We need a remote-controlled tracked petrol mower for contractors and councils who cut road banks, dams and orchards. Today someone walks those slopes behind a mower, and we want them standing on level ground up to 100 m away. It should cut 500 mm wide at up to 4 km/h. Cutting height must be set from the transmitter, anywhere from 25 to 130 mm. It has to climb, descend, cross and turn on 20 degree banks in wet grass. If the radio drops out or someone hits the stop, blade and travel must both shut down and the machine must stay where it is, without rolling over. People finish at dusk, so it needs to light its own way.

It goes through gates and onto small trailers: at most 1,100 mm long, 1,100 mm wide and 650 mm high, with everything that sticks out, and at most 175 kg on the ramps. Keep the average ground pressure on the level below 12 kPa, or it will rut soft turf. Whatever electrics it has run on 24 V, and any electric motors, apart from the engine's starter, may be rated at 1,700 W in total, because that is what our dealers' test benches handle.

Plan on 1,000 a year. We're a sheet-metal and welding shop. There will be no dedicated press dies or moulds for this machine, and our tumbler only takes small parts, so think about how the edges of the big ones get safe to handle. Dealers do the servicing with ordinary spanners.

The designer's answer:

**What the bank asks for**

I work with 155 kg, the sum of the estimated piece masses. The weight is then 155 x 9.81 = 1,521 N. The cases that size things are:
- Climbing 20 degrees: 1,521 x sin 20 = 520 N, plus about 143 N rolling resistance (a tenth of the load on the grass).
- Turning on that bank: with friction 0.6, 553 mm of track on the ground and 780 mm between tracks, about 152 N more per track.
- A stop at any moment, in either direction.
- The blade hitting a stone.

**1. The engine rides on the deck**

A vertical-shaft engine of 4.4 kW at 3,200 rpm stands on the deck and turns the blade directly. The alternative is an engine fixed to the frame with a belt down to the deck, but that belt would have to follow 130 mm of lift. The price is that the lift carries about 41 kg (estimate).

The 500 mm blade runs at 84 m/s at the tip (π x 0.5 m x 3,200/60). Its middle is raised 12 mm, so the centre bolt stays just above the cut. Two M6 class 4.8 bolts drive it and are meant to shear on a strike, before the crankshaft bends; a strike test has to prove it.

**2. Electric travel, charged on the move**

Hydrostatic drives would need belts or hoses from an engine that moves up and down. Electric drives need only cables, steer by speed difference and hold with spring brakes. The engine also drives a 1,200 W generator through an A-section belt, 90 to 75 mm, so it turns at 3,840 rpm. Two 12 V, 24 Ah batteries take the peaks.

Each track has an 800 W motor and a 27:1 spur gearbox:
- Need: (520 + 143)/2 + 152 = 484 N. At the sprocket's 95.5 mm pitch radius that is 46 N m, against 62 rated and 150 peak.
- Speed: 3,000/27 = 111 rpm, times 600 mm per turn = 4.0 km/h.
- Steady climb: 663 N x 1.11 m/s = 736 W, or about 980 W electrical at 75 % efficiency, which the generator covers.
- Brake: 4 N m x 27 = 108 N m per side, or 2,260 N for both, over four times the pull of the bank.

At peak the track pulls 150/0.0955 = 1,571 N. With 600 N of track preload in both runs, the sprocket carries about 2.3 kN, 94 mm from the gearbox's mounting face. On a 100 mm bolt circle that puts 2.3 x 94/100 = 2.2 kN on the worst of its four M8 bolts, a small part of their preload.

**3. Sprockets high, wheels low**

With the sprocket at ground level, motor and brake would reach 196 mm inward, into the space of a 560 mm wide deck. So the sprocket sits at 342 mm and the track runs as a triangle over two idlers and a roller. A 150 mm wide track gives 1,521/(2 x 553 x 150) = 9.2 kPa.

The wheels roll on the smooth band between two rows of lugs, and ten cross teeth on the sprocket drive those lugs. The sprocket is open between its teeth, so soil can fall out.

With 600 N of track preload the tight run reaches 2,171 N. In reverse, with the machine's end resting on the front idlers, that loads each to about 4.5 kN. Two 6204 bearings carry it on a 20 mm C45 axle: 2,250 N x 44 mm / 785 mm³ = 126 MPa. Normalised C45 yields at about 305; fatigue at the step from 25 to 20 mm has yet to be worked out. A tensioner on each beam wall moves the front axle and keeps it square.

**4. Beams hung outside the side plates**

Each beam is a 3 mm channel on two 10 mm gussets and a bridge. The track's centre is 90 mm outside the side plate, so a 30 x 20 mm lower rail backs the plate and leads the moment into the side rail and the rear cross tube. The rear gusset takes about 3.2 kN at peak pull with the whole weight on one track: 2.7 kN from the tight run, which lifts the beam 106 mm behind it, and 0.5 kN from the rest. Plain bending beside the beam is 3,200 x 54 / 10,930 = 16 MPa. With the beam's twist, I estimate up to 230 MPa locally at the edge of a 6 mm gusset. S235 yields at 235, which is too little margin for what holds a track on a bank. In 10 mm the same load makes 230 x 6/10 = 138 MPa, a margin of 1.7. As this rests on an estimate, the spot gets strain gauges first.

**5. A deck that stays level**

A deck hinged at one end, 600 mm from the blade, would tilt about 12 degrees over the lift. Parallel levers with 157 mm arms keep it level. Two self-locking actuators with 70 mm stroke swing them 51 degrees, which moves the cut from 150 down to 20 mm. A dial on the transmitter sets the height: the board runs both actuators until the potentiometer in the left one agrees. It holds a table of stroke against height, as the arms don't lift evenly. Without the potentiometer the height could only be set by eye.

The worst lift moment is 402 N x 0.157 m = 63 N m. At an 81 mm crank that is 780 N, against 3,000 N from the pair.

When the deck grounds, each tie rod is pushed with 1,500 x 82/55 = 2.2 kN. A plain 12 mm bar, 333 mm between pins, buckles near 19 kN, a little less with its M8 rod ends. The front arms place the deck lengthwise. The rear arms have slots of 3 mm each way, so weld scatter does not bind the lift.

**6. Keeping stones under the deck**

Side skirts, hanging flaps front and rear, and a fixed rear wall reaching 5 mm below the blade enclose the cut. Whether they hold back every stone needs a thrown-object test. Ribs box in the engine's seat; I estimate 68 Hz for the deck's lowest mode against the engine's 53, still to be tested.

**7. One loop cuts travel and engine**

The stop button feeds the contactor coil and the ignition relay. At rest that relay earths the magneto, so a lead unplugged at the board or a broken core in the relay's feed also stops the engine; a break between relay and magneto does not. Lost radio does the same. The aerial stands outside the steel body. If the magneto's lead breaks, only fuel can stop the engine, so a solenoid under the carburettor shuts it off when the loop opens. How long the engine then runs on is to be tested. If the contactor's contacts weld, the loop can't cut travel: a second way to switch off the drivers has to be worked out.

Reverse is limited to 2 km/h. By my estimate, dropping the brakes at 4 km/h while backing down 20 degrees would tip the machine.

Cables leave the rear box through grommets; those to the lift and lamps follow the side plates. Two slack loops reach the moving deck.

**Making 1,000 a year without dies**

- Frame, beams, deck and covers: sheets laser-cut and bent, tubes sawn, welded where needed, then powder-coated. Large blanks are brushed before bending, which breaks their edges 0.3 mm; small ones are tumbled.
- The panels of hood, rear cover, door, deck and belt guard and the legs of the battery strap stand back 0.5 mm from the bends of their side flanges.
- Idlers, rollers and sprockets: sand cast, with draft, and machined only at treads, bores and faces as needed.
- Axles, bosses, sleeves and pulleys: turned from bar.
- Blade: laser-cut, bent, hardened and ground.
- Bought: engine, generator, gearmotors, actuators, tracks, bearings, lamps, batteries and switchgear.

**Assembly and service**

1. Weld and coat the frame, levers and deck.
2. Pin the levers; fit wheels, tensioners, gearmotors, sprockets and tracks, then the tie rods.
3. Fit flaps and generator to the deck, raise it and pin it.
4. Lower in the engine; add pulleys, belt, guard and blade from below.
5. Fit actuators, electrics, batteries, door, rear cover and hood.

The rear door drops open on two hinge bolts for the batteries and fuses. The belt is tensioned by sliding the generator, the track by M12 nuts.

**Check against the brief**

- Cut 500 mm: width met. The tracks run outside it, so 230 mm beside a wall stays uncut, measured to the tensioners. With the generator at full output about 4.4 - 1.2/0.8 = 2.9 kW is left for the blade, so tall wet grass uphill is to be tested.
- Height 25 to 130 mm: met, 20 to 150, set by the transmitter's dial. The deck has no float or anti-scalp wheels and can scalp a crest; such wheels have to be designed before release.
- 4 km/h: met forward by calculation; reverse is held to 2.
- 20 degree banks: drive and brakes met by calculation; grip to be tested. The engine's maker must confirm its oil supply at that tilt in every direction. Sideways, with the wheels' middle as the tipping line, the centre of gravity would have to be 390/tan 20 = 1,070 mm high to tip, well above the whole machine. Nose uphill I estimate tipping at 34 degrees with the deck raised, to be tested.
- Stop: missed for the blade. Travel, ignition and fuel are cut by the circuit, but the blade has no brake, so its run-down time is to be tested, as is a stop while driving downhill, forward and in reverse. The engine needs a flywheel brake that a spring applies when the loop opens. Its torque, for the stopping time that mower standards allow, the magnet that holds it off and the place for both have to be worked out.
- Size: met, about 945 x 960 x 580 mm with buttons, bolt heads and tensioners.
- Mass 175 kg: met on the 155 kg estimate, which leaves 20 kg for cables, fuel and oil; to be weighed.
- Ground pressure: met, 9.2 kPa over the tracks' full width.
- 24 V and 1,700 W: met with nothing to spare, 2 x 800 + 2 x 50 W; the controller, receiver and potentiometer get 5 V from a converter on the board.
- Lights: two 6 W lamps fitted; their reach is to be tested.
- Radio at 100 m: to be tested, once a transmitter with the height dial and a stop button is chosen; the model has only the receiver.
- No press dies or moulds: met for the sheet metal; the castings need patterns, and the sprocket a core box. Do you count these as moulds?
- 1,000 a year: not shown until the cutting, bending and welding hours per machine are added up.
- Safe edges: met, as sheets are brushed or tumbled. The belt guard and the battery strap are too large for the tumbler, so their blanks are brushed before bending too.
- Ordinary spanners: met for belt, blade, wheels, tracks and the door's hinge; the lift's shoulder screws need hex keys, the electrics and lamps a screwdriver, the isolator's ring nut a hook spanner, and the wheel bearings circlip pliers and a press. May your dealers use these tools?

The model that follows doesn't have the flywheel brake, the anti-scalp wheels or a second way for the loop to switch off the drivers, and that holds up its release.

design.py (build123d, millimetres) builds the pieces and their assembly, and ends with product, the parts list, where each made piece names the folder of its shop programs. Its other words: bodies: what moves as one, the first standing still; joins: how the copies of a body hold; joints: a tree, each at 0 in the pose drawn; stops: copies that meet at the end of a range; loops: pins that close a linkage; couples: gears, screws, belts and cables; rolls: how it runs on the floor; cables: drawn only; order: each copy with the way it comes from, and how far; show: about six seconds of the product at work; along: threaded on before the wire is fixed; yearly: how many are made in a year; spec: the ratings, loads, sizes and flows of such a product; drives: what moves each axis; tools: tool points with their payload. Part 1 of 4:

FILE: design.py
"""Remote-controlled tracked petrol mower, 500 mm cut. x forward, y to its left, origin on the floor under the middle rollers."""

import math

from build123d import *


RIGHT, LEFT = SIDES = (-1, 1)
UP = (Align.CENTER, Align.CENTER, Align.MIN)
DOWN = (Align.CENTER, Align.CENTER, Align.MAX)
X, Y, Z = Vector(1, 0, 0), Vector(0, 1, 0), Vector(0, 0, 1)


def polar(centre, radius, angle):
    """The point at a radius from a centre, at an angle from the first axis."""
    return centre[0] + radius * math.cos(math.radians(angle)), centre[1] + radius * math.sin(math.radians(angle))


def heading(a, b):
    return math.degrees(math.atan2(b[1] - a[1], b[0] - a[0]))


# Body: places are (x, z)
BODY_Y = 300  # outer face of the side plates
PLATE_T = 4
INNER_Y = BODY_Y - PLATE_T
TAIL_X, ROOF_Z, FLOOR_Z = -465, 580, 302
ROOF_END, BROW, NOSE, CHIN = (-24, ROOF_Z), (333, 529), (463, 405), (463, 265)
KEEL_Z = 125
NOSE_SLOPE = heading(BROW, NOSE)
BELLY = [(290, 246, 10), (150, KEEL_Z, 10), (-205, KEEL_Z, 10), (-322, 274, 10), (-434, FLOOR_Z)]
REAR_WINDOW = [(-129, 554, 8), (74, 529, 10), (108, 357, 14), (-15, 357, 8)]
FRONT_WINDOW = [(119, 523, 2), (320, 502, 8), (436, 392, 8), (436, 357, 5), (170, 357, 3), (170, 388, 12), (157, 397, 4)]
DATA_PLATE, DATA_PLATE_AT = (120, 70, 1), (-315, 516)
AERIAL_AT, AERIAL_HOLE = (-383, 499), 6.5
ISOLATOR_AT, ISOLATOR_D, ISOLATOR_RING = (-412, 524), 40, (50, 4)
ISOLATOR_BODY, ISOLATOR_STUD, ISOLATOR_STUD_L = (56, 26), 15, 16
FUSE_BLOCK_BOLTS = [(-437, 379), (-367, 494)]
M6_HOLE, M8_HOLE, M10_HOLE, M12_HOLE = 7, 9, 11, 13
CLINCH_HOLE = {4: 5.4, 5: 6.4, 6: 8.7}  # seats of self-clinching nuts
STANDOFF_HOLE, STANDOFF_L = 4.2, 10
EDGE_BREAK = 0.3  # on both faces of the sheets that are too large to tumble: their blanks are brushed before bending
RELIEF = 0.5  # a panel's edge stands back from the bend of its side flange

# Covers
SKIN_T = SKIN_R = 1.5  # sheet and inside bend radius
FLANGE, BOLT_DEPTH = 22, 11  # depth of the side flanges, and of their bolts
SKIN_Y = INNER_Y - 0.5  # outer face of the side flanges: room for two coats of powder and the pull of the welds
FOLD_Y = SKIN_Y - SKIN_T - SKIN_R  # where the side flanges start to bend
HOOD_L, HOOD_LIP = 263, 16
HOOD_REAR = polar(BROW, HOOD_L, heading(BROW, ROOF_END))
HOOD_BOLTS = [(HOOD_REAR, BROW, (55, 151, 258)), (BROW, NOSE, (103, 174)), (NOSE, CHIN, (40,))]  # facet, distances along it
CHEVRONS, CHEVRON_FIRST, CHEVRON_PITCH = 4, 102, 46  # cut-outs: (y, distance behind the brow)
CHEVRON = [(0, 0), (62, -43), (53, -58), (0, -22), (-53, -58), (-62, -43)]
DASHES, DASH_FIRST, DASH_PITCH = 5, 139, 22.5
DASH = [(128, 10), (148, 0), (148, 10), (128, 20)]
HOOD_LINES = [
    [(89, 224), (89, 152), (127, 127), (129, 137), (95, 160), (95, 224)],
    [(89, 16), (95, 16), (95, 88), (109, 97), (109, 127), (89, 113)],
    [(120, 16), (126, 16), (126, 97), (147, 110), (147, 126), (120, 108)],
]
GILLS, GILL_FIRST, GILL_PITCH, GILL_W, GILL_LEAN, GILL_Z = 6, 141, 24.5, 11, -33, (297, 355)
PANEL_BOLT_Y, NOSE_BOLT_Z, DOOR_BOLT_Z = 281, 312, 547
LAMP_Y, LAMP_X, HOLDER_TOP, HOLDER_W = 168, 410, 490, 124
LAMP_DROP, LAMP_SCREW_Y, LAMP_BASE, LAMP_LENS = 16, 49, (112, 26, 6), (86, 22, 9)
LAMP_LEAD_HOLE, LAMP_GROMMET, LAMP_GROMMET_AT = 8, 12, 82
COVER_LINE = [(TAIL_X, 560), (TAIL_X, ROOF_Z), (-272, ROOF_Z), (-210, 565, 30), (-175, 522)]
SHOULDER = COVER_LINE[3][:2]
COVER_BOLTS = [(*COVER_LINE[1:3], (17, 104, 186)), (SHOULDER, COVER_LINE[4], (35,))]
COVER_SLOT_Y, COVER_VENTS, COVER_VENT_FIRST, COVER_VENT_PITCH, COVER_VENT_W = (-245, 68), 3, 104, 62, 25
DOOR_Z, DOOR_FLANGE_TOP, DOOR_PIVOT = (315, 559), 534, (-454, 328)
DOOR_SLOTS = {LEFT: (13, 98), RIGHT: (11, 114)}  # count, and y of the innermost one's foot
DOOR_SLOT_PITCH, DOOR_SLOT_W, DOOR_SLOT_LEAN, DOOR_SLOT_Z = 14.6, 5.5, -21, (389, 431)
BUTTON_D, START_AT, LIGHT_AT, STOP_AT = 19, (21, 396), (-59, 396), (-195, 520)  # places on the door are (y, z)
DISPLAY_AT, DISPLAY_CUT, SOCKET_AT, SOCKET_CUT, SOCKET_SCREWS = (-8, 516), (58, 28), (194, 529), (32, 18), 46
SOCKET_FLANGE, SOCKET_DEPTH = (56, 24, 5), 18

# Frame tubes, rear box and the electrics in it
TUBE_WALL, TUBE_R = 2, 3
RAIL_W, RAIL_H, RAIL_Z, RAIL_REAR = 30, 60, 320, -116
TAPPED_T = 6  # of the plates that are tapped M6
RAIL_FRONT = NOSE[0] - SKIN_T - TAPPED_T
RAIL_Y = INNER_Y - RAIL_W  # inner face
CROSS_W, CROSS_H, VENT_D = 40, 25, 6
LOW_RAIL_H, LOW_RAIL_WALL, LOW_RAIL_R, LOW_RAIL_Z = 20, 3, 4, 264  # under the gearbox, from the rear cross tube to the front gusset
TAB = (26, 20)
BOX_T, BULKHEAD_X, BULKHEAD_TOP, SILL_Z = 2, -330, 577, 312
KNEE_X, KNEE_W, KNEE_H, SEAL_W = BULKHEAD_X + CROSS_H, 90, 70, 12
DOOR_SWING = 2 * heading((TAIL_X, SILL_Z), DOOR_PIVOT)  # until the door lies on the sill
WASHER_T = 1.6
DOOR_Y = INNER_Y - WASHER_T  # outer face of the door's flanges
WALL_X = BULKHEAD_X - BOX_T  # the face that carries the electrics
GROMMET_D, GROMMETS = 25, [(side * 228, 347) for side in SIDES]
LEAD_GROMMET, LEAD_GROMMETS, LOOM_GROMMET, LOOM_GROMMET_AT = (8, 5), [(side * 205, 550) for side in SIDES], (12, 8), (-188, 550)  # hole and bore: each grips its one lead
DRAINS = [(-440, y) for y in (-250, 0, 250)]
BATTERY, POST_Y, POST_X, POST_H, BATTERY_PLAY = (77, 181, 170), 72, -21, 8, 0.5  # the posts face the door
BATTERY_X, BATTERY_Y = WALL_X - BATTERY_PLAY - BATTERY[0] / 2, (BATTERY[1] + BATTERY_PLAY) / 2
BATTERY_Z = FLOOR_Z + BOX_T
STRAP_W, STRAP_BOLT_Y, STRAP_OFFSET, STRAP_EAR, PAD = 30, 203, 42, (14, 100, 22), (24, 340, 3)  # the band lies ahead of the posts, the feet behind the drivers
STRAP_X = BATTERY_X - BATTERY[0] / 2 - BATTERY_PLAY + BOX_T + STRAP_W / 2
DRIVER, DRIVER_Y, DRIVER_Z, DRIVER_SCREWS = (70, 120, 38), 228, 452, (44, 134)
BOARD, BOARD_AT, BOARD_HOLES = (160, 76, 1.6), (-90, 530), (150, 66)
BOARD_X = WALL_X - STANDOFF_L + BOX_T
PLUGS = {  # name: (series, ways, x and y on the board); only left and right, which have one pin-out, share a series and count
    "supply": ("NV", 2, -62, 29), "left actuator": ("VH", 5, -36, 29), "right actuator": ("VH", 2, -20, 29),
    "lamps": ("XH", 2, 0, 30), "starter": ("PH", 4, 15, 30), "contactor": ("PH", 3, 30, 30), "stop": ("XH", 5, 45, 30), "ignition": ("PH", 2, 60, 30),
    "left driver": ("XH", 4, -16, -30), "buttons": ("XH", 3, 4, -30), "receiver": ("XH", 6, 28, -30), "right driver": ("XH", 4, 54, -30),
}
PLUG_PITCH, PLUG_PIN = {"NV": 5, "VH": 3.96, "XH": 2.5, "PH": 2}, {"NV": 1.7, "VH": 1.7, "XH": 0.95, "PH": 0.75}  # JST NV, VH, XH and PH
PLUG_BODY = {"NV": (5, 8.5, 17), "VH": (3.9, 8.5, 16.5), "XH": (4.9, 5.75, 9.8), "PH": (3.9, 4.5, 8)}  # length beyond the outer pins, width, mated height
CONTACTOR_AT, RELAY_AT, FUSE_AT, RELAY_SCREWS = (66, 530), (116, 530), (160, 530), 64
CONTROL_FUSE_AT, CHARGE_FUSE_AT = (5, 530), (29, 530)
CONTACTOR_H, RELAY_H, FUSE_H, STUD_SPACING = 52, 46, 20, 28
FUSE_BLOCK, FUSE_BLOCK_STUDS = (100, 30, 20), 60
REGULATOR, REGULATOR_AT, REGULATOR_SPAN, REGULATOR_FOOT = (80, 80, 30), (-257, 178), 104, 4  # on the deck, which the blade's draught cools
KILL_RELAY, KILL_RELAY_AT, KILL_RELAY_SCREW = (28, 28, 26), (-140, -132), 22  # on the deck, beside the engine
RECEIVER, RECEIVER_AT = (40, 26, 14), (-255, 550)
DRIVER_STUD, DRIVER_STUD_UP, DRIVER_SOCKET_UP, DRIVER_GLAND_UP, TERMINAL_L = 10, 26, 10, 27, 10
CLIP_BORE, CLIP_FOOT, CLIP_UP = 15, 20, 11
WALL_CLIP, RAIL_CLIP_X, LOOM_CLIP, DOOR_CLIP_Y, DOOR_CLIP_Z = (-150, 508), (-50, 100), (-425, 470), (-215, -130), 348
DECK_CLIP_AT, DECK_CLIP_D, DECK_CLIP_W, DECK_CLIP_WALL, DECK_CLIP_LEG, DECK_CLIP_SCREW = (-245, -205), 13, 12, 2.3, (20, 1.6), 14
CONNECTOR, CONNECTOR_Y, CONNECTOR_BACK = (24, 40, 14), -215, 32  # under the hood

# Running gear
TRACK_Y, TRACK_W, TRACK_PITCH, LINKS = 390, 150, 60, 32
BAND_T, LUG_H = 15, 13
CORD_DEPTH = 10  # under the inner face
TREAD_LUG = [(-23, 3), (-10, 3), (-2, 20), (7, 20), (12, 14), (23, 14), (23, 25), (11, 34), (11, 43), (23, 52), (23, 63), (12, 63), (7, 57), (-2, 57), (-10, 74), (-23, 74), (-23, 63), (-11, 45), (-11, 32), (-23, 14)]
HORN_Y, HORN, HORN_FLANK = 22, (40, 16, 18), 30  # two rows of lugs take the drive and guide the wheels, which roll on the smooth band between them
IDLER_R, ROLLER_R, RIM_W = 88, 78, 24
REAR_AXLE, MID_AXLE, FRONT_AXLE = (-284, IDLER_R + BAND_T + LUG_H), (0, ROLLER_R + BAND_T + LUG_H), (269, IDLER_R + BAND_T + LUG_H)
SPROCKET_AT, TEETH = (-190, 342), 10
ROOT_R = round(TEETH * TRACK_PITCH / math.tau - CORD_DEPTH, 1)
SPROCKET_W, SPROCKET_HUB_D, SPROCKET_HUB, SPOKES = 18, 50, (-35, 40), 5
TOOTH_H, TOOTH_W, TOOTH_L = 15, (14, 17), 60  # cross teeth: depth under the rim, width at tip and foot, length across both rows of lugs
OUTER_RING_Y, OUTER_RING_T = 33, 6  # the ring that joins the teeth's outer ends
DRAFT, WEB_T, SPOKE_T = 2, 7, 7
BEARING_BORE, BEARING_D, BEARING_W = 20, 47, 14  # 6204
HUB_SEAT_D, AXLE_SEAT_D = BEARING_D - 0.02, BEARING_BORE - 0.01  # N7 presses the turning outer rings, g6 lets the inner ones slide on
HUB_D, HUB_ENDS, HUB_BORE = 62, (-19, 20), 42
CLIP_GROOVE, CLIP_W = 49.5, 1.85  # DIN 472
BEAM_T, BEAM_R, BEAM_W, BEAM_TOP, BEAM_BOTTOM = 3, 4, 108, 165, 62
BEAM_ENDS, BEAM_TOP_ENDS, BEAM_END_R = (-326, 333), (-295, 302), 44
WHEEL_SLOT_W, ROLLER_SLOT_L, NOTCH_X, TAPER_X = 34, 156, (-194, 145), 200
BEAM_Y = TRACK_Y + BEAM_W / 2  # outer face
AXLE_L, AXLE_D, AXLE_TAP = BEAM_W - 2 * BEAM_T, 25, 26
AXLE_SHORT, SHANK_D, SPACER_BORE, SPACER_L = 0.3, 19.8, 20.25, AXLE_L / 2 - BEARING_W  # the spacer clamps the inner rings
TENSION = (-30, 0)  # the idler goes back to free the track
AXLE_SLOT = (FRONT_AXLE[0] + TENSION[0], 313)
GUSSET_X = (-178, 120)  # the rear pair stands clear of the left gearbox's lowest bolt and its socket
GUSSET_T, GUSSET_TOP, GUSSET_TOE, GUSSET_WAIST = 10, 290, 432, (48, 180, 50)
LOW_RAIL = (KNEE_X + PLATE_T, GUSSET_X[1] - PLATE_T / 2)
LUG_X, LUG_T, LUG_H_HALF, LUG_R, STUD_OUT, STUD_L, M12_NUT = 170, 6, 25, 14, 22, 130, 10.8
SHOE_BACK, SHOE_FRONT, SHOE_H, SHOE_OUT, SHOE_T = 54, 17, 50, 26, 3
LUG_RIB, LUG_RIB_Z = (25, 20), 17
OUTER, INNER = WALLS = (1, -1)  # a tensioner on each wall keeps the axle square
SHAFT_D, KEY_W, KEY_H, KEY_SEAT, KEYWAY_TOP = 25, 8, 7, 4, 15.8  # DIN 6885
LONG_KEY, SHORT_KEY = 63, 20

# Gearmotors
MOTOR_OFFSET, MOTOR_CLOCK = 126, {RIGHT: 12, LEFT: 35}  # degrees behind upright
MOTOR_AT = {side: polar(SPROCKET_AT, MOTOR_OFFSET, 90 + MOTOR_CLOCK[side]) for side in SIDES}
LAY_OFFSET, STAGES = 72, (5, 5.4)
LAY_AT = {side: polar(SPROCKET_AT, LAY_OFFSET, 90 + MOTOR_CLOCK[side]) for side in SIDES}
GEARBOX_T, GEARBOX_PCD, GEARBOX_NOSE, INPUT_BOSS = 56, 100, 64, 42
MOTOR_D, MOTOR_FLATS, MOTOR_ENDS, BRAKE_END = 116, 104, (-70, -145), -196
OUTPUT_SHOULDER = TRACK_Y + SPROCKET_HUB[0] - INNER_Y
OUTPUT_END = TRACK_Y + SPROCKET_HUB[1] - INNER_Y - 1

# Deck lift
FRONT_PIVOT, REAR_PIVOT = (388, 310), (55, 310)
LEVER_T, LEVER_Y = 8, 247  # outer face of the levers
CRANK_ANGLE, CRANK_R, TIE_R = 73, 82, 55
ARM_ANGLE, ARM_R = 170, 157
BAR_ANGLE, BAR_R, BAR_D, BAR_L = 88, 118, 22, 2 * LEVER_Y + 8
PIN_D, PIN_TAP, PIN_BORE, EYE_SPACER_D, CRANK_BOSS_D, CRANK_BOSS_L = 10, 8, 10.2, 16, 18, 30
BOSS_D, BOSS_PROUD, JOURNAL_D, BUSH_OD, LEVER_HUB_D, LEVER_HUB_L, BUSH_FLANGE = 25, 3, 16, 18, 28, 24, 1
END_PLAY, HANGER_PLAY, LINK_SLIDE = 1, 1.5, 3  # each way, for the scatter of the weldments: at the hubs, at the hangers, and along the rear arms
JOURNAL_Y = RAIL_Y - BOSS_PROUD
BOSS_L, BOSS_PLAY, JOURNAL_PLAY, PIVOT_HOLE, NECK_ROOM = INNER_Y - JOURNAL_Y, 0.3, 0.15, 10.5, (15, 4)
PIVOT_BOLT_L, JOURNAL_SEAT = 90, 22
JOURNAL_L = LEVER_HUB_L + 2 * BUSH_FLANGE + 2 * END_PLAY
LEVER_HUB_Y = JOURNAL_Y - END_PLAY - BUSH_FLANGE
ACTUATOR_PIN, ACTUATOR_Y, EYE_W, STROKE = (156, 380), 276, 19, 70
CRANK_PIN = polar(FRONT_PIVOT, CRANK_R, CRANK_ANGLE)
ACTUATOR_L, ACTUATOR_ANGLE = math.dist(ACTUATOR_PIN, CRANK_PIN), heading(ACTUATOR_PIN, CRANK_PIN)
ACTUATOR_GEARS, ACTUATOR_TUBE_END, ACTUATOR_CAP_END, ACTUATOR_MOTOR_UP, ROD_D = (17, 46), 162, 170, 44, 20
NUT_L, NUT_D = 18, 26
CRANK_BOSS_Y, EYE_SPACER_L = ACTUATOR_Y - EYE_W / 2 - 0.5 - CRANK_BOSS_L, INNER_Y - ACTUATOR_Y - EYE_W / 2 - 1
SPAN = math.dist(FRONT_PIVOT, ACTUATOR_PIN)
SWING = heading(FRONT_PIVOT, ACTUATOR_PIN) - CRANK_ANGLE - math.degrees(math.acos((SPAN**2 + CRANK_R**2 - (ACTUATOR_L - STROKE) ** 2) / (2 * SPAN * CRANK_R)))
PIVOTS = (FRONT_PIVOT, REAR_PIVOT)
LINK_PINS = [polar(pivot, ARM_R, ARM_ANGLE) for pivot in PIVOTS]
TIE_PINS = [polar(pivot, TIE_R, CRANK_ANGLE) for pivot in PIVOTS]
BALL_W, ROD_END_L, ROD_END_THREAD, TIE_ROD_D, TIE_ROD_L, TIE_ROD_TAP = 12, 42, 25, 12, 279, 22
TIE_Y = LEVER_Y - LEVER_T - WASHER_T - BALL_W / 2
HANGER_Y, HANGER_T, HANGER_FOOT, HANGER_TENON, HANGER_BORE = LEVER_Y + HANGER_PLAY + BUSH_FLANGE, 12, 80, 30, 12

# Deck, drawn fully raised
DECK_T, DECK_R, DECK_Y, DECK_Z, SKIRT_Z = 3, 3, 280, 250, 143
DECK_BEND, TENON_PLAY = DECK_T + DECK_R, 0.2
DECK_REAR, DECK_FRONT, FRONT_LIP, REAR_WALL_LEAN, REAR_WALL_Z = -381, 290, 30, 22, 145  # the fixed rear wall reaches below the blade
REAR_WALL_FOOT = (DECK_REAR + (DECK_Z - REAR_WALL_Z) * math.tan(math.radians(REAR_WALL_LEAN)), REAR_WALL_Z)
RIB_H, RIB_Y, CROSS_RIB_X, RIB_RELIEF = 40, 105, 102, 5  # they box in the engine's seat, and lift its bounce above the running speed
FLAP_T, FLAP_CURL, FLAP_ROD_D, FLAP_L, FLAP_W = 1.5, 5.3, 10, 98, 552
REAR_FLAP_AT, FRONT_FLAP_AT, FLAP_LEAN = (-400, 238), (312, 238), 8  # each leans inward by its own weight
FLAP_TAIL, FLAP_SLIT = (240, 34), 2  # the tail meets the deck's corner before the flap is level, so that it falls shut
FLAP_HOLES, FLAP_PITCH, FLAP_ROWS, FLAP_TOOTH = 21, 25, (48, 72), 16
FLAP_ROD_L, FLAP_ROD_TAP = 2 * (DECK_Y - DECK_T), 16
FLAP_REACH = math.hypot(FLAP_L, FLAP_CURL)
DECK_CORNERS = [(DECK_FRONT - DECK_BEND, DECK_Z - DECK_BEND), (DECK_REAR + DECK_BEND * math.tan(math.radians(45 + REAR_WALL_LEAN / 2)), DECK_Z - DECK_BEND)]
FRONT_FLAP_OUT, REAR_FLAP_OUT = (  # degrees from plumb, until the tail lies on the deck
    90 - math.degrees(math.asin((corner[1] - pivot[1]) / math.dist(pivot, corner)) + math.asin((DECK_BEND - FLAP_CURL) / math.dist(pivot, corner)))
    for pivot, corner in zip((FRONT_FLAP_AT, REAR_FLAP_AT), DECK_CORNERS))
LIP_EDGE = (DECK_FRONT, DECK_Z - FRONT_LIP)
FRONT_FLAP_IN = 90 - heading(LIP_EDGE, FRONT_FLAP_AT) + math.degrees(math.asin(FLAP_CURL / math.dist(LIP_EDGE, FRONT_FLAP_AT)))  # until it lies on the lip
WALL_GAP = math.dist(REAR_FLAP_AT, REAR_WALL_FOOT) * math.sin(math.radians(heading(REAR_FLAP_AT, REAR_WALL_FOOT) + 90 - REAR_WALL_LEAN))
REAR_FLAP_IN = REAR_WALL_LEAN + math.degrees(math.asin(WALL_GAP / FLAP_REACH) + math.asin(FLAP_CURL / FLAP_REACH))  # until its edge meets the wall
ENGINE_X = -34
ENGINE_PCD, ENGINE_PILOT = 203, 50
CUT_D, CUT_Z, BLADE_T, BLADE_W, BLADE_EDGE_W, BLADE_EDGE_L, BLADE_BEVEL = 500, 150, 4, 50, 8, 110, 30
WING_Y, WING_L, WING_H, WING_ANGLE, WING_R, BLADE_SCREW_X = 8, 70, 30, 30, 10, 25
BLADE_TIP = math.sqrt((CUT_D / 2) ** 2 - (BLADE_W / 2 + BLADE_EDGE_W) ** 2)
DISH_H, DISH_X, DISH_ANGLE = 12, 52, 15  # the blade's middle is raised, so that its bolt stays above the cut
BLADE_SEAT_Z = CUT_Z + DISH_H
EXHAUST_AT, EXHAUST_Z, EXHAUST_D, EXHAUST_BEND, EXHAUST_END, EXHAUST_HOLE = (225, -122), 60, 22, 25, -18, 32  # from the engine's origin; it blows down through the deck
BELT_Z, BELT_CENTRES, PULLEY_D, PULLEY_W, PULLEY_HUB = 224, 200.3, (90, 75), 18, 16  # A section
BELT_W, BELT_H, BELT_PITCH_H, BELT_ANGLE = 13, 8, 3.3, 34  # ISO 4183, for pulleys up to 118
GROOVE_DEPTH, PULLEY_HUB_D = 12, (44, 32)
GENERATOR_X = ENGINE_X - BELT_CENTRES
GENERATOR_PCD, GENERATOR_SHAFT, GENERATOR_KEY, GENERATOR_KEYWAY_TOP = 80, 15, 5, 9.8
GENERATOR_PLATE, GENERATOR_BOLTS, GENERATOR_OPENING = (124, 200), (76, 172), 104
BELT_ADJUST = (-8, 20)  # back to tension the belt, forward to lift it off
ADJUST_X, ADJUST_L = GENERATOR_X + sum(BELT_ADJUST) / 2, BELT_ADJUST[1] - BELT_ADJUST[0]
ADAPTER_D, ADAPTER_FLANGE_D, ADAPTER_FLANGE_T = 40, 70, 10
ADAPTER_L = BELT_Z - PULLEY_W / 2 - BLADE_SEAT_Z - BLADE_T
GUARD_X, GUARD_Y, GUARD_Z, GUARD_FLANGE, GUARD_BOLTS = (-296, 96), 56, 202, 20, [(x, y) for x in (-142, 82) for y in (-67, 67)]
ENGINE_BOLTS = [polar((ENGINE_X, 0), ENGINE_PCD / 2, angle) for angle in (0, 120, 240)]
DECK_CLIP_HOLE = (DECK_CLIP_AT[0], DECK_CLIP_AT[1] - DECK_CLIP_SCREW)
KILL_RELAY_HOLE = (KILL_RELAY_AT[0] + KILL_RELAY_SCREW, KILL_RELAY_AT[1])
PLATE_BOLTS = [(ADJUST_X + a * GENERATOR_BOLTS[0] / 2, b * GENERATOR_BOLTS[1] / 2) for a in SIDES for b in SIDES]
CRANKCASE_H, SHROUD_H, ENGINE_H = 128, 200, 258
STARTER_AT = (-38, -116)
SOLENOID_AT, SOLENOID_R = (138, 90), 10  # under the carburettor
CRANK_SHOULDER, CRANK_END = BELT_Z + PULLEY_HUB - DECK_Z, -80
CRANK_KEY_Z = (CRANK_SHOULDER + CRANK_END) / 2
BLADE_BOLT_D, BLADE_BOLT_L, BLADE_BOLT_PITCH = 9.525, 31.75, 1.058  # 3/8-24 UNF x 1 1/4
GENERATOR_Z, GENERATOR_H = DECK_Z + PLATE_T, 104
GENERATOR_SHOULDER, GENERATOR_END = BELT_Z + PULLEY_HUB - GENERATOR_Z, BELT_Z - PULLEY_W / 2 + 1 - GENERATOR_Z
GENERATOR_KEY_Z = (GENERATOR_SHOULDER + GENERATOR_END) / 2

# Bolts
FLANGE_BOLT = {6: (10, 6.6, 14.2, 1.1, 1), 8: (13, 8.1, 18, 1.2, 1.25), 10: (15, 9.2, 22.3, 1.5, 1.5), 12: (16, 11.5, 26.6, 1.8, 1.75)}  # DIN 6921: flats, head, flange, rim, pitch


# Sketch helpers
def outline(*corners):
    """A face through (x, y) corners; a third number rounds that corner."""
    points, arcs, edges = [Vector(c[0], c[1]) for c in corners], [], []
    for before, here, after, corner in zip(points[-1:] + points, points, points[1:] + points[:1], corners):
        a, b, r = (before - here).normalized(), (after - here).normalized(), corner[2] if len(corner) > 2 else 0
        half = math.radians(a.get_angle(b)) / 2
        arcs.append((here + a * r / math.tan(half), here + (a + b).normalized() * (r / math.sin(half) - r), here + b * r / math.tan(half)) if r else (here,))
    for arc, following in zip(arcs, arcs[1:] + arcs[:1]):
        if len(arc) == 3:
            edges.append(Edge.make_three_point_arc(*arc))
        if (following[0] - arc[-1]).length > 1e-6:
            edges.append(Edge.make_line(arc[-1], following[0]))
    return Face(Wire(edges))


def folded(line, t, r):
    """The section of a folded sheet: the line is one face, and the metal lies to its right. A third number is that bend's own radius."""
    ways = [heading(a, b) for a, b in zip(line, line[1:])]
    near, far = [line[0]], [polar(line[0], t, ways[0] - 90)]
    for point, way_in, way_out in zip(line[1:], ways, ways[1:]):
        turn = (way_out - way_in + 180) % 360 - 180
        inner = point[2] if len(point) > 2 else r
        near.append((*point[:2], inner + t * (turn < 0)))
        far.append((*polar(point, t / math.cos(math.radians(turn / 2)), way_in + turn / 2 - 90), inner + t * (turn > 0)))
    return outline(*near, line[-1], polar(line[-1], t, ways[-1] - 90), *far[::-1])


def tangents(circles):
    """For circles (x, y, r) in anticlockwise order: the outward direction of the straight run that leaves each."""
    return [heading(a, b) - math.degrees(math.acos((a[2] - b[2]) / math.dist(a[:2], b[:2]))) for a, b in zip(circles, circles[1:] + circles[:1])]


def wrapped(*circles):
    """The face inside a band drawn round circles (x, y, r), given anticlockwise."""
    outs, edges = tangents(circles), []
    for k, (circle, following) in enumerate(zip(circles, circles[1:] + circles[:1])):
        start, sweep_angle = outs[k - 1], (outs[k] - outs[k - 1]) % 360
        edges.append(Edge.make_three_point_arc(*(polar(circle, circle[2], start + part * sweep_angle) for part in (0, 0.5, 1))))
        edges.append(Edge.make_line(polar(circle, circle[2], outs[k]), polar(following, following[2], outs[k])))
    return Face(Wire(edges))


def slanted(y, z, width, lean):
    """A parallelogram from z[0] to z[1], its foot from y to y + width."""
    return outline((y, z[0]), (y + width, z[0]), (y + width + lean, z[1]), (y + lean, z[1]))


def flange(origin, along, down, inward, corners, t, r, relief=0):
    """A flange bent square off a panel. Corners are (along the bend, depth), from one end of the bend to the other; relief: the flat between bend and panel."""
    start, end = corners[0][0], corners[-1][0]
    with BuildPart() as leg:
        with BuildSketch(Plane(origin + along * start + (down + inward) * (r + t), x_dir=-down, z_dir=down.cross(inward))):
            Circle(r + t)
            Circle(r, mode=Mode.SUBTRACT)
            Rectangle(2 * (r + t), 2 * (r + t), align=Align.MIN, mode=Mode.INTERSECT)
            if relief:
                with Locations((r, 0)):
                    Rectangle(t, relief, align=(Align.MIN, Align.MAX))
        extrude(amount=end - start, dir=along)
        with BuildSketch(Plane(origin, x_dir=along, z_dir=along.cross(down))):
            add(outline((start, r + t), *corners, (end, r + t)))
        extrude(amount=t, dir=inward)
    return leg.part


def side_flange(a, b, side, corners):
    """The flange of a cover's facet a-b that lies against a side plate."""
    along = Vector(b[0] - a[0], 0, b[1] - a[1]).normalized()
    return flange(Vector(a[0], side * SKIN_Y, a[1]), along, Y.cross(along), Y * -side, corners, SKIN_T, SKIN_R, RELIEF)


def cut_edges(sheet, t, holes=False):
    """The sharp edges of a sheet's outline and cut-outs, on both its faces. holes: also those of its round holes, where no screw or nut covers them."""
    normals = {}
    for face in sheet.faces():
        for edge in face.edges():
            normals.setdefault(edge, []).append(face.normal_at(edge @ 0.5))
    return [edge for edge, ways in normals.items() if ways[0].dot(ways[-1]) < 0.999 and (holes or not edge.is_closed) and abs(edge.length - t) > 0.001]


def facet(a, b):
    """The plane of a cover's facet: x across the mower, y from a toward b."""
    along = Vector(b[0] - a[0], 0, b[1] - a[1]).normalized()
    return Plane((a[0], 0, a[1]), x_dir=Y, z_dir=Y.cross(along))


def bolt_places(facets):
    return [polar(polar(a, distance, heading(a, b)), BOLT_DEPTH, heading(a, b) - 90) for a, b, distances in facets for distance in distances]


def grid(centre, size):
    return [(centre[0] + a * size[0] / 2, centre[1] + b * size[1] / 2) for a in SIDES for b in SIDES]


def pair(centre, spacing):
    return [(centre[0], centre[1] + a * spacing / 2) for a in SIDES]


SKIN_BOLTS = bolt_places(COVER_BOLTS) + bolt_places(HOOD_BOLTS)
REGULATOR_BOLTS = pair(REGULATOR_AT, REGULATOR_SPAN)
SOCKET_HOLES = [(SOCKET_AT[0] + side * SOCKET_SCREWS / 2, SOCKET_AT[1]) for side in SIDES]
GEARBOX_BOLTS = {side: [polar(SPROCKET_AT, GEARBOX_PCD / 2, 45 + 90 * k + MOTOR_CLOCK[side]) for k in range(4)] for side in SIDES}
WALL_SCREWS = [*(p for side in SIDES for p in grid((side * DRIVER_Y, DRIVER_Z), DRIVER_SCREWS)), *(p for at in (CONTACTOR_AT, RELAY_AT, FUSE_AT, CONTROL_FUSE_AT, CHARGE_FUSE_AT) for p in pair(at, RELAY_SCREWS))]


# Frame
def make_side_plate(side, brushed):
    with BuildPart() as plate:
        with BuildSketch(Plane.XZ):
            add(outline((TAIL_X, FLOOR_Z, 2), (TAIL_X, ROOF_Z, 2), ROOF_END, (*BROW, 3), (*NOSE, 3), (*CHIN, 2), *BELLY))
            add([outline(*REAR_WINDOW), outline(*FRONT_WINDOW)], mode=Mode.SUBTRACT)
            with Locations(*SKIN_BOLTS, DOOR_PIVOT):
                Circle(M6_HOLE / 2, mode=Mode.SUBTRACT)
            with Locations(*PIVOTS):
                Rectangle(10.5, 10.5, mode=Mode.SUBTRACT)  # for the necks of DIN 603 M10 bolts
            with Locations(ACTUATOR_PIN):
                Circle(PIN_D / 2 + 0.15, mode=Mode.SUBTRACT)
            with Locations(SPROCKET_AT):
                Circle(GEARBOX_NOSE / 2 + 0.25, mode=Mode.SUBTRACT)
            with Locations(MOTOR_AT[side]):
                Circle(INPUT_BOSS / 2 + 0.5, mode=Mode.SUBTRACT)
            with Locations(*GEARBOX_BOLTS[side]):
                Circle(M8_HOLE / 2, mode=Mode.SUBTRACT)
            if side == RIGHT:
                with Locations(AERIAL_AT):
                    Circle(AERIAL_HOLE / 2, mode=Mode.SUBTRACT)
            else:
                with Locations(ISOLATOR_AT):
                    Circle(ISOLATOR_D / 2 + 0.25, mode=Mode.SUBTRACT)
                with Locations(*FUSE_BLOCK_BOLTS):
                    Circle(M6_HOLE / 2, mode=Mode.SUBTRACT)
        extrude(amount=PLATE_T / 2, both=True)
        if brushed:
            chamfer(cut_edges(plate.part, PLATE_T), EDGE_BREAK)
    return plate.part


def make_right_side_plate(brushed=True):
    return make_side_plate(RIGHT, brushed)


def make_left_side_plate(brushed=True):
    return make_side_plate(LEFT, brushed)


def make_side_rail():
    with BuildPart() as rail:
        with BuildSketch(Plane.YZ.offset(RAIL_REAR)):
            RectangleRounded(RAIL_W, RAIL_H, TUBE_R)
            RectangleRounded(RAIL_W - 2 * TUBE_WALL, RAIL_H - 2 * TUBE_WALL, TUBE_R - TUBE_WALL, mode=Mode.SUBTRACT)
        extrude(amount=RAIL_FRONT - RAIL_REAR)
        with BuildSketch(Plane.XZ):
            with Locations(*[(x, z - RAIL_Z) for x, z in PIVOTS]):
                Circle(BOSS_D / 2)
        extrude(amount=RAIL_W, both=True, mode=Mode.SUBTRACT)
    return rail.part


def make_lower_rail():
    """It backs the side plate between gearbox and gussets, and leads the track's moment into the side rail and the rear cross tube."""
    with BuildPart() as rail:
        with BuildSketch(Plane.YZ.offset(LOW_RAIL[0])):
            RectangleRounded(RAIL_W, LOW_RAIL_H, LOW_RAIL_R)
            RectangleRounded(RAIL_W - 2 * LOW_RAIL_WALL, LOW_RAIL_H - 2 * LOW_RAIL_WALL, LOW_RAIL_R - LOW_RAIL_WALL, mode=Mode.SUBTRACT)
        extrude(amount=LOW_RAIL[1] - LOW_RAIL[0])
        Cylinder(VENT_D / 2, LOW_RAIL_H, align=DOWN, mode=Mode.SUBTRACT)
    return rail.part


def rail_post(height):
    """It closes one rail's end and stands against the other rail."""
    with BuildPart() as post:
        with BuildSketch():
            Rectangle(RAIL_W, height, align=(Align.CENTER, Align.MIN))
        extrude(amount=PLATE_T)
    return post.part


def make_rear_post():
    return rail_post(RAIL_Z + RAIL_H / 2 - LOW_RAIL_Z - LOW_RAIL_H / 2)


def make_front_post():
    return rail_post(RAIL_Z - RAIL_H / 2 - LOW_RAIL_Z + LOW_RAIL_H / 2)


def make_knee():
    """Between lower rail and rear cross tube; x runs inward from the side plate."""
    with BuildPart() as knee:
        with BuildSketch():
            add(outline((0, 0), (RAIL_W + 4, 0, 3), (KNEE_W, KNEE_H - 32, 3), (KNEE_W, KNEE_H, 3), (0, KNEE_H)))
        extrude(amount=PLATE_T / 2, both=True)
    return knee.part


def make_cross_tube():
    with BuildPart() as tube:
        with BuildSketch():
            RectangleRounded(CROSS_W, CROSS_H, TUBE_R)
            RectangleRounded(CROSS_W - 2 * TUBE_WALL, CROSS_H - 2 * TUBE_WALL, TUBE_R - TUBE_WALL, mode=Mode.SUBTRACT)
        extrude(amount=INNER_Y, both=True)
        with BuildSketch(Plane.XZ):
            Circle(VENT_D / 2)
        extrude(amount=CROSS_H, both=True, mode=Mode.SUBTRACT)
    return tube.part


def make_rail_cap():
    with BuildPart() as cap:
        with BuildSketch():
            RectangleRounded(RAIL_W, RAIL_H, TUBE_R)
            with Locations((0, NOSE_BOLT_Z - RAIL_Z)):
                Circle(3, mode=Mode.SUBTRACT)  # M6
        extrude(amount=TAPPED_T)
    return cap.part


def make_door_tab():
    with BuildPart() as tab:
        with BuildSketch():
            with Locations((INNER_Y - PANEL_BOLT_Y - TAB[0] / 2, 0)):
                Rectangle(*TAB)
            Circle(3, mode=Mode.SUBTRACT)  # M6
        extrude(amount=TAPPED_T)
    return tab.part


def make_actuator_lug():
    foot = RAIL_Z - ACTUATOR_PIN[1] + 10
    with BuildPart() as lug:
        with BuildSketch():
            add(outline((-26, foot, 3), (10, foot, 3), (12, 12, 11), (-13, 12, 11)))
            Circle(PIN_D / 2 + 0.15, mode=Mode.SUBTRACT)
        extrude(amount=LUG_T)
    return lug.part


def make_pivot_boss():
    """z = 0 against the side plate; the bore seats the sleeve on which a lever turns."""
    with BuildPart() as boss:
        Cylinder((BOSS_D - BOSS_PLAY) / 2, BOSS_L, align=UP)
        with Locations((0, 0, BOSS_L)):
            Cylinder(JOURNAL_D / 2, JOURNAL_SEAT, align=DOWN, mode=Mode.SUBTRACT)
        chamfer(boss.edges().group_by(Axis.Z)[-1], 0.5)
        Cylinder(PIVOT_HOLE / 2, BOSS_L, align=UP, mode=Mode.SUBTRACT)
        Cylinder(NECK_ROOM[0] / 2, NECK_ROOM[1], align=UP, mode=Mode.SUBTRACT)  # room for the bolt's square neck
    return boss.part


def make_rear_box(brushed=True):
    with BuildPart() as box:
        with BuildSketch(Plane.XZ):
            add(folded([(BULKHEAD_X, BULKHEAD_TOP), (BULKHEAD_X, FLOOR_Z), (TAIL_X, FLOOR_Z), (TAIL_X, SILL_Z)], BOX_T, BOX_T))
        extrude(amount=INNER_Y, both=True)
        with BuildSketch(Plane.YZ.offset(BULKHEAD_X)):
            with Locations(*[(side * INNER_Y, BULKHEAD_TOP) for side in SIDES]):
                Rectangle(12, 2 * FLANGE)  # the cover's flanges pass here
            with Locations(*GROMMETS):
                Circle(GROMMET_D / 2)
            with Locations(*LEAD_GROMMETS):
                Circle(LEAD_GROMMET[0] / 2)
            with Locations(LOOM_GROMMET_AT):
                Circle(LOOM_GROMMET[0] / 2)
            with Locations(*WALL_SCREWS):
                Circle(CLINCH_HOLE[5] / 2)
            with Locations(*grid(BOARD_AT, BOARD_HOLES)):
                Circle(STANDOFF_HOLE / 2)
        extrude(amount=-BOX_T, mode=Mode.SUBTRACT)
        with BuildSketch(Plane.XY.offset(FLOOR_Z)):
            with Locations(*pair((STRAP_X, 0), 2 * STRAP_BOLT_Y)):
                Circle(CLINCH_HOLE[6] / 2)
            with Locations(*DRAINS):
                Circle(4)
        extrude(amount=BOX_T, mode=Mode.SUBTRACT)
        if brushed:
            chamfer(cut_edges(box.part, BOX_T), EDGE_BREAK)
    return box.part


def make_track_beam(brushed=True):
    """A channel over the wheels; y = 0 is the track's middle."""
    half, fold = BEAM_W / 2, BEAM_W / 2 - BEAM_T - BEAM_R
    rear, front = BEAM_TOP_ENDS
    depth, slot = BEAM_TOP - BEAM_BOTTOM, WHEEL_SLOT_W / 2
    wall = [(rear, 10), (BEAM_ENDS[0], 22, 30), (BEAM_ENDS[0], depth, BEAM_END_R), (BEAM_ENDS[1], depth, BEAM_END_R), (BEAM_ENDS[1], 22, 30), (front, 10)]
    with BuildPart() as beam:
        with BuildSketch(Plane.XY.offset(BEAM_TOP)):
            with Locations(((rear + front) / 2, 0)):
                Rectangle(front - rear, 2 * fold)
            add(outline((rear, -slot), (NOTCH_X[0], -slot, 5), (NOTCH_X[0], slot, 5), (rear, slot)), mode=Mode.SUBTRACT)
            add(outline((front, -fold + 4), (front, fold - 4), (TAPER_X, slot), (NOTCH_X[1], slot, 5), (NOTCH_X[1], -slot, 5), (TAPER_X, -slot)), mode=Mode.SUBTRACT)
            with Locations((MID_AXLE[0], 0)):
                RectangleRounded(ROLLER_SLOT_L, WHEEL_SLOT_W, 5, mode=Mode.SUBTRACT)
        extrude(amount=-BEAM_T)
        for way in SIDES:
            add(flange(Vector(0, way * half, BEAM_TOP), X, -Z, Y * -way, wall, BEAM_T, BEAM_R))
        with BuildSketch(Plane.XZ):
            with Locations(REAR_AXLE, MID_AXLE):
                Circle(M10_HOLE / 2)
            with Locations((sum(AXLE_SLOT) / 2, FRONT_AXLE[1])):
                SlotCenterToCenter(AXLE_SLOT[1] - AXLE_SLOT[0], M10_HOLE)
        extrude(amount=half, both=True, mode=Mode.SUBTRACT)
        if brushed:
            chamfer(cut_edges(beam.part, BEAM_T), EDGE_BREAK)
    return beam.part


def make_beam_bridge():
    corner = BEAM_T + BEAM_R
    width = TRACK_Y - BEAM_W / 2 + corner - math.sqrt(corner**2 - BEAM_R**2) - BODY_Y  # it reaches into the beam's bend
    with BuildPart() as bridge:
        Box(GUSSET_X[1] - GUSSET_X[0] - GUSSET_T, width, BEAM_T, align=(Align.CENTER, Align.MIN, Align.MAX))
    return bridge.part


def make_beam_gusset():
    """x runs outward from the side plate, y is the height."""
    gap, toe = TRACK_Y - BEAM_W / 2 - BODY_Y, GUSSET_TOE - BODY_Y
    with BuildPart() as gusset:
        with BuildSketch():
            add(outline((5, GUSSET_TOP), (0, GUSSET_TOP), (0, KEEL_Z + 5), (gap, KEEL_Z + 5), (gap, BEAM_TOP), (toe, BEAM_TOP), (toe, BEAM_TOP + 5), GUSSET_WAIST))
        extrude(amount=GUSSET_T / 2, both=True)
    return gusset.part


def make_tension_lug():
    """x runs outward from the beam."""
    tip = STUD_OUT + LUG_R
    with BuildPart() as lug:
        with BuildSketch():
            add(outline((0, -LUG_H_HALF), (tip, -LUG_R, 12), (tip, LUG_R, 12), (0, LUG_H_HALF)))
            with Locations((STUD_OUT, 0)):
                Circle(M12_HOLE / 2, mode=Mode.SUBTRACT)
        extrude(amount=LUG_T / 2, both=True)
    return lug.part


def make_lug_rib():
    with BuildPart() as rib:
        with BuildSketch():
            add(outline((0, 0), (LUG_RIB[0], 0), (LUG_RIB[0], 3), (3, LUG_RIB[1]), (0, LUG_RIB[1])))
        extrude(amount=BEAM_T / 2, both=True)
    return rib.part


def make_shoe_end():
    """x runs outward from the beam. It closes the shoe and carries the stud."""
    tip, half = STUD_OUT + LUG_R, SHOE_H / 2
    with BuildPart() as end:
        with BuildSketch():
            add(outline((0, -half, 2 * SHOE_T), (SHOE_OUT, -half, 4), (tip, -8, 10), (tip, 8, 10), (SHOE_OUT, half, 4), (0, half, 2 * SHOE_T)))
            with Locations((STUD_OUT, 0)):
                Circle(6.15, mode=Mode.SUBTRACT)  # the stud is plug welded here
        extrude(amount=LUG_T / 2, both=True)
    return end.part


def make_tension_shoe():
    """Origin on the axle bolt, at the beam's face; z runs outward."""
    bend, back = 2 * SHOE_T, LUG_T - SHOE_BACK
    with BuildPart() as shoe:
        with BuildSketch():
            with Locations((back, 0)):
                Rectangle(SHOE_FRONT - back, SHOE_H - 2 * bend, align=(Align.MIN, Align.CENTER))
            Circle(M10_HOLE / 2, mode=Mode.SUBTRACT)
        extrude(amount=SHOE_T)
        for way in SIDES:
            add(flange(Vector(0, way * SHOE_H / 2, 0), X, Z, Y * -way, [(back, SHOE_OUT), (back + 28, SHOE_OUT), (SHOE_FRONT, 9)], SHOE_T, SHOE_T))
    return shoe.part


# Covers
def make_hood(brushed=True):
    top, slope, face = HOOD_L, math.dist(BROW, NOSE), math.dist(NOSE, CHIN)
    with BuildPart() as hood:
        with BuildSketch(Plane.XZ):
            add(folded([polar(HOOD_REAR, HOOD_LIP, heading(HOOD_REAR, BROW) - 90), HOOD_REAR, BROW, NOSE, CHIN], SKIN_T, SKIN_R))
        extrude(amount=FOLD_Y - RELIEF, both=True)
        for side in SIDES:
            add(side_flange(HOOD_REAR, BROW, side, [(6, FLANGE, 3), (top + 5, FLANGE, 3), (top + 5, 9), (top - 3, 4)]))
            add(side_flange(BROW, NOSE, side, [(30, FLANGE, 3), (slope + 4, FLANGE, 3), (slope + 4, 10), (slope - 3, 4)]))
            add(side_flange(NOSE, CHIN, side, [(27, FLANGE, 3), (52, FLANGE, 3)]))
        with BuildSketch(Plane.XZ):
            with Locations(*bolt_places(HOOD_BOLTS)):
                Circle(CLINCH_HOLE[6] / 2)
        extrude(amount=INNER_Y, both=True, mode=Mode.SUBTRACT)
        with BuildSketch(facet(BROW, HOOD_REAR)):
            with Locations(*[(0, CHEVRON_FIRST + k * CHEVRON_PITCH) for k in range(CHEVRONS)]):
                add(outline(*CHEVRON))
            with Locations(*[(0, DASH_FIRST + k * DASH_PITCH) for k in range(DASHES)]):
                add(outline(*DASH))
            add([outline(*line) for line in HOOD_LINES])
            mirror(about=Plane.YZ)
        extrude(amount=SKIN_T, both=True, mode=Mode.SUBTRACT)
        with BuildSketch(facet(BROW, NOSE)):
            with Locations(*[(side * LAMP_Y, LAMP_GROMMET_AT) for side in SIDES]):
                Circle(LAMP_GROMMET / 2)
        extrude(amount=SKIN_T, both=True, mode=Mode.SUBTRACT)
        with BuildSketch(Plane.YZ.offset(NOSE[0])):
            add([slanted(GILL_FIRST + k * GILL_PITCH, GILL_Z, GILL_W, GILL_LEAN) for k in range(GILLS)])
            with Locations((PANEL_BOLT_Y, NOSE_BOLT_Z)):
                Circle(M6_HOLE / 2 + 0.5)
            mirror(about=Plane.YZ)
        extrude(amount=-SKIN_T, mode=Mode.SUBTRACT)
        if brushed:
            chamfer(cut_edges(hood.part, SKIN_T), EDGE_BREAK)
    return hood.part


def make_lamp_holder():
    """Origin at the middle of its top front edge; its rim lies on the nose."""
    bend, fall = SKIN_T + SKIN_R, math.tan(math.radians(-NOSE_SLOPE))
    height = HOLDER_TOP - BROW[1] + (LAMP_X - BROW[0]) * fall

    def depth(drop):
        return (height - drop) / fall

    with BuildPart() as holder:
        with BuildSketch(Plane.XZ):
            add(folded([(-depth(SKIN_T), 0), (0, 0), (0, SKIN_T * fall - height)], SKIN_T, SKIN_R))
        extrude(amount=HOLDER_W / 2 - bend, both=True)
        for side in SIDES:
            add(flange(Vector(0, side * HOLDER_W / 2, 0), -Z, -X, Y * -side, [(bend + 1, depth(bend + 1)), (height - 6, depth(height - 6))], SKIN_T, SKIN_R))
        with BuildSketch(Plane.YZ):
            with Locations(*[(side * LAMP_SCREW_Y, -LAMP_DROP) for side in SIDES]):
                Circle(CLINCH_HOLE[4] / 2)
            with Locations((0, -LAMP_DROP)):
                Circle(LAMP_LEAD_HOLE / 2)
        extrude(amount=-SKIN_T, mode=Mode.SUBTRACT)
    return holder.part


def make_rear_cover(brushed=True):
    _, tail, crest, _, lip = COVER_LINE
    roof, apron = math.dist(tail, crest), math.dist(SHOULDER, lip)
    with BuildPart() as cover:
        with BuildSketch(Plane.XZ):
            add(folded(COVER_LINE, SKIN_T, SKIN_R))
        extrude(amount=FOLD_Y - RELIEF, both=True)
        for side in SIDES:
            add(side_flange(tail, crest, side, [(5, FLANGE, 3), (roof + 4, FLANGE, 3), (roof + 4, 7), (roof - 3, 4)]))
            add(side_flange(SHOULDER, lip, side, [(16, FLANGE, 3), (apron, FLANGE, 3)]))
        with BuildSketch(Plane.XZ):
            with Locations(*bolt_places(COVER_BOLTS)):
                Circle(CLINCH_HOLE[6] / 2)
        extrude(amount=INNER_Y, both=True, mode=Mode.SUBTRACT)
        for toward, vent, slot in ((tail, (12, 45), (28, 39)), (SHOULDER, (12, 38), (24, 35))):
            with BuildSketch(facet(crest, toward)):
                add([slanted(COVER_VENT_FIRST + k * COVER_VENT_PITCH, vent, COVER_VENT_W, -12) for k in range(COVER_VENTS)])
                add(slanted(COVER_SLOT_Y[0] + 5, slot, COVER_SLOT_Y[1] - COVER_SLOT_Y[0], -8))
            extrude(amount=SKIN_T, both=True, mode=Mode.SUBTRACT)
        if brushed:
            chamfer(cut_edges(cover.part, SKIN_T), EDGE_BREAK)
    return cover.part

def make_rear_door(brushed=True):
    low, high = DOOR_Z
    with BuildPart() as door:
        with BuildSketch(Plane.YZ.offset(TAIL_X)):
            with Locations((0, (low + high) / 2)):
                Rectangle(2 * (DOOR_Y - SKIN_T - SKIN_R - RELIEF), high - low)
            for side, (count, first) in DOOR_SLOTS.items():
                add([slanted(side * (first + k * DOOR_SLOT_PITCH), DOOR_SLOT_Z, side * DOOR_SLOT_W, side * DOOR_SLOT_LEAN) for k in range(count)], mode=Mode.SUBTRACT)
            with Locations(START_AT, LIGHT_AT, STOP_AT):
                Circle(BUTTON_D / 2 + 0.15, mode=Mode.SUBTRACT)
            with Locations(SOCKET_AT):
                RectangleRounded(SOCKET_CUT[0] + 0.4, SOCKET_CUT[1] + 0.4, 3, mode=Mode.SUBTRACT)
            with Locations(*SOCKET_HOLES):
                Circle(1.7, mode=Mode.SUBTRACT)
            with Locations(DISPLAY_AT):
                Rectangle(DISPLAY_CUT[0] + 0.4, DISPLAY_CUT[1] + 0.4, mode=Mode.SUBTRACT)
            with Locations(*[(side * PANEL_BOLT_Y, DOOR_BOLT_Z) for side in SIDES]):
                Circle(M6_HOLE / 2 + 0.5, mode=Mode.SUBTRACT)
        extrude(amount=SKIN_T)
        for side in SIDES:
            add(flange(Vector(TAIL_X, side * DOOR_Y, 0), Z, X, Y * -side, [(low, FLANGE, 3), (low + 28, FLANGE, 3), (low + 36, 15), (DOOR_FLANGE_TOP, 15, 3)], SKIN_T, SKIN_R, RELIEF))
        with BuildSketch(Plane.XZ):
            with Locations(DOOR_PIVOT):
                Circle(3.2)
        extrude(amount=INNER_Y, both=True, mode=Mode.SUBTRACT)
        if brushed:
            chamfer(cut_edges(door.part, SKIN_T), EDGE_BREAK)
    return door.part


def make_data_plate():
    with BuildPart() as plate:
        with BuildSketch():
            RectangleRounded(*DATA_PLATE[:2], 2)
        extrude(amount=DATA_PLATE[2])
    return plate.part


def make_battery_strap(brushed=True):
    """Origin between its bolts. The band holds both batteries down, and an ear on each leg holds them against the bulkhead."""
    reach, top, bend, half = BATTERY_Y + BATTERY[1] / 2 + BATTERY_PLAY, BATTERY[2] + PAD[2] + BOX_T, 2 * BOX_T, STRAP_W / 2
    foot, (ear_low, ear_high, ear_w), edge = STRAP_BOLT_Y + 12 - reach, STRAP_EAR, RELIEF - half
    leg = [(STRAP_OFFSET - half, 16, 3), (edge, top - ear_high - 8, 3), (edge, top - bend), (half, top - bend), (half, top - ear_high + 6, 10), (STRAP_OFFSET + half, 28, 10)]
    with BuildPart() as strap:
        with Locations((STRAP_OFFSET, 0, top)):
            Box(STRAP_W, 2 * (reach - BOX_T), BOX_T, align=DOWN)
        for side in SIDES:
            add(flange(Vector(0, side * (reach + BOX_T), top), X, -Z, Y * -side, leg, BOX_T, BOX_T))
            add(flange(Vector(0, side * reach, 0), X, Y * side, Z, [(edge, foot, 3), (half, foot, 3)], BOX_T, BOX_T))
            add(flange(Vector(-half - bend, side * (reach + BOX_T), 0), Z, Y * -side, X, [(ear_low, ear_w, 3), (ear_high, ear_w, 3)], BOX_T, BOX_T, RELIEF))
        with Locations(*pair((0, 0), 2 * STRAP_BOLT_Y)):
            Cylinder(M6_HOLE / 2 + 0.5, BOX_T, align=UP, mode=Mode.SUBTRACT)
        if brushed:
            chamfer(cut_edges(strap.part, BOX_T), EDGE_BREAK)
    return strap.part


def make_cover_seal():
    """As squeezed between the bulkhead and the cover."""
    with BuildPart() as seal:
        Box(SEAL_W, 2 * FOLD_Y, ROOF_Z - SKIN_T - BULKHEAD_TOP, align=UP)
    return seal.part


# Wheels and sprockets
def drafted(radius, z):
    """The radius of a cast outside face at z from the parting."""
    return radius - abs(z) * math.tan(math.radians(DRAFT))


def wheel_casting(radius, stock=0):
    """Rim, pierced web and hub, with stock on the faces that are turned."""
    rim, web, inside = RIM_W / 2, WEB_T / 2, radius - 6
    low, high, hub = HUB_ENDS[0], HUB_ENDS[1] + stock, HUB_D / 2
    tread = [(drafted(radius + stock, rim), -rim), (radius + stock, 0), (drafted(radius + stock, rim), rim)] if stock else [(radius, -rim), (radius, rim)]
    window, circle = (inside - hub) / 2 - 6, (inside + hub) / 2
    with BuildPart() as wheel:
        with BuildSketch(Plane.XZ):
            add(outline((0, low), (drafted(hub, low), low, 1.5), (hub, -web, 4), (inside - 0.5, -web, 3), (inside, -rim, 1), *tread,
                        (inside, rim, 1), (inside - 0.5, web, 3), (hub, web, 4), (drafted(hub, high), high), (0, high)))
        revolve(axis=Axis.Z)
        with PolarLocations(circle, 6, start_angle=30):
            Cone(window, window + 0.2, web, align=UP, mode=Mode.SUBTRACT)
            Cone(window + 0.2, window, web, align=DOWN, mode=Mode.SUBTRACT)
    return wheel.part


def make_wheel(radius):
    with BuildPart() as wheel:
        add(wheel_casting(radius))
        chamfer([e for e in wheel.edges().filter_by(GeomType.CIRCLE) if abs(e.radius - radius) < 0.01], 1)
        with BuildSketch(Plane.XZ):
            seat, groove, top = HUB_SEAT_D / 2, CLIP_GROOVE / 2, HUB_ENDS[1]
            add(outline((0, HUB_ENDS[0]), (HUB_BORE / 2, HUB_ENDS[0]), (HUB_BORE / 2, -BEARING_W), (seat, -BEARING_W), (seat, BEARING_W), (groove, BEARING_W),
                        (groove, BEARING_W + CLIP_W), (seat, BEARING_W + CLIP_W), (seat, top - 1), (seat + 1, top), (0, top)))
        revolve(axis=Axis.Z, mode=Mode.SUBTRACT)
    return wheel.part


def make_idler():
    return make_wheel(IDLER_R)


def make_roller():
    return make_wheel(ROLLER_R)


def make_axle():
    half, end = AXLE_L / 2, AXLE_L / 2 - AXLE_SHORT
    with BuildPart() as axle:
        with BuildSketch(Plane.XZ):
            seat, shank, collar = AXLE_SEAT_D / 2, SHANK_D / 2, AXLE_D / 2
            add(outline((0, -half), (collar - 0.5, -half), (collar, 0.5 - half), (collar, -BEARING_W), (seat, -BEARING_W), (seat, BEARING_W), (shank, BEARING_W + 1),
                        (shank, end - 1), (shank - 1, end), (0, end)))
        revolve(axis=Axis.Z)
        with Locations(Plane.XY.offset(end), Plane((0, 0, -half), z_dir=-Z)):
            Cylinder(5, AXLE_TAP, align=DOWN, mode=Mode.SUBTRACT)  # M10
            Cylinder(4.25, AXLE_TAP + 4, align=DOWN, mode=Mode.SUBTRACT)
    return axle.part


def sleeve(outside, bore, length, edge=0.5):
    with BuildPart() as part:
        Cylinder(outside / 2, length, align=UP)
        if edge:
            chamfer(part.edges().filter_by(GeomType.CIRCLE), edge)
        Cylinder(bore / 2, length, align=UP, mode=Mode.SUBTRACT)
    return part.part


def make_axle_spacer():
    return sleeve(AXLE_D, SPACER_BORE, SPACER_L)


def sprocket_casting(stock=0):
    """A ring on five spokes, and a second one outside. The track lies on them, and its lugs between the cross teeth; one tooth is on the x axis."""
    half, web, hub, inside = SPROCKET_W / 2, SPOKE_T / 2, SPROCKET_HUB_D / 2, ROOT_R - 10
    low, high, root, tip = SPROCKET_HUB[0] - stock, SPROCKET_HUB[1] + stock, ROOT_R - TOOTH_H, ROOT_R - 1
    window = [(*polar((0, 0), hub + 9, 0), 5), (*polar((0, 0), inside + 1, -29), 5), (*polar((0, 0), inside - 5, 0), 40), (*polar((0, 0), inside + 1, 29), 5)]
    with BuildPart() as sprocket:
        with BuildSketch(Plane.XZ):
            add(outline((0, low), (drafted(hub, low), low), (hub, -web, 4), (inside - 0.4, -web, 3), (inside, -half, 1), (drafted(ROOT_R, half), -half), (ROOT_R, 0),
                        (drafted(ROOT_R, half), half), (inside, half, 1), (inside - 0.4, web, 3), (hub, web, 4), (drafted(hub, high), high), (0, high)))
        revolve(axis=Axis.Z)
        with BuildSketch() as windows:
            with PolarLocations(0, SPOKES, start_angle=180 / SPOKES):
                add(outline(*window))
        for way in SIDES:
            extrude(windows.sketch, amount=way * half, taper=-DRAFT, mode=Mode.SUBTRACT)
        with BuildSketch() as teeth:
            with PolarLocations(0, TEETH):
                add(outline((root, -TOOTH_W[1] / 2, 4), (tip, -TOOTH_W[0] / 2, 3), (tip, TOOTH_W[0] / 2, 3), (root, TOOTH_W[1] / 2, 4)))
        for length in (-TOOTH_L / 2, OUTER_RING_Y):
            extrude(teeth.sketch, amount=length, taper=DRAFT)
        with BuildSketch(Plane.XZ) as outer_ring:
            lean, face = OUTER_RING_T * math.tan(math.radians(DRAFT)), OUTER_RING_Y + OUTER_RING_T
            add(outline((root, OUTER_RING_Y), (ROOT_R, OUTER_RING_Y), (ROOT_R - lean, face, 2), (root + lean, face, 2)))
        revolve(outer_ring.sketch, axis=Axis.Z)
    return sprocket.part


def keyed_bore(d, width, top):
    with BuildSketch() as bore:
        Circle(d / 2)
        Rectangle(top, width, align=(Align.MIN, Align.CENTER))
    return bore.sketch


def make_sprocket():
    with BuildPart() as sprocket:
        add(sprocket_casting())
        extrude(keyed_bore(SHAFT_D, KEY_W, KEYWAY_TOP), amount=SPROCKET_HUB[1], both=True, mode=Mode.SUBTRACT)
    return sprocket.part


def track_wheels(grow):
    return [(*REAR_AXLE, IDLER_R + grow), (*FRONT_AXLE, IDLER_R + grow), (*SPROCKET_AT, ROOT_R + grow)]
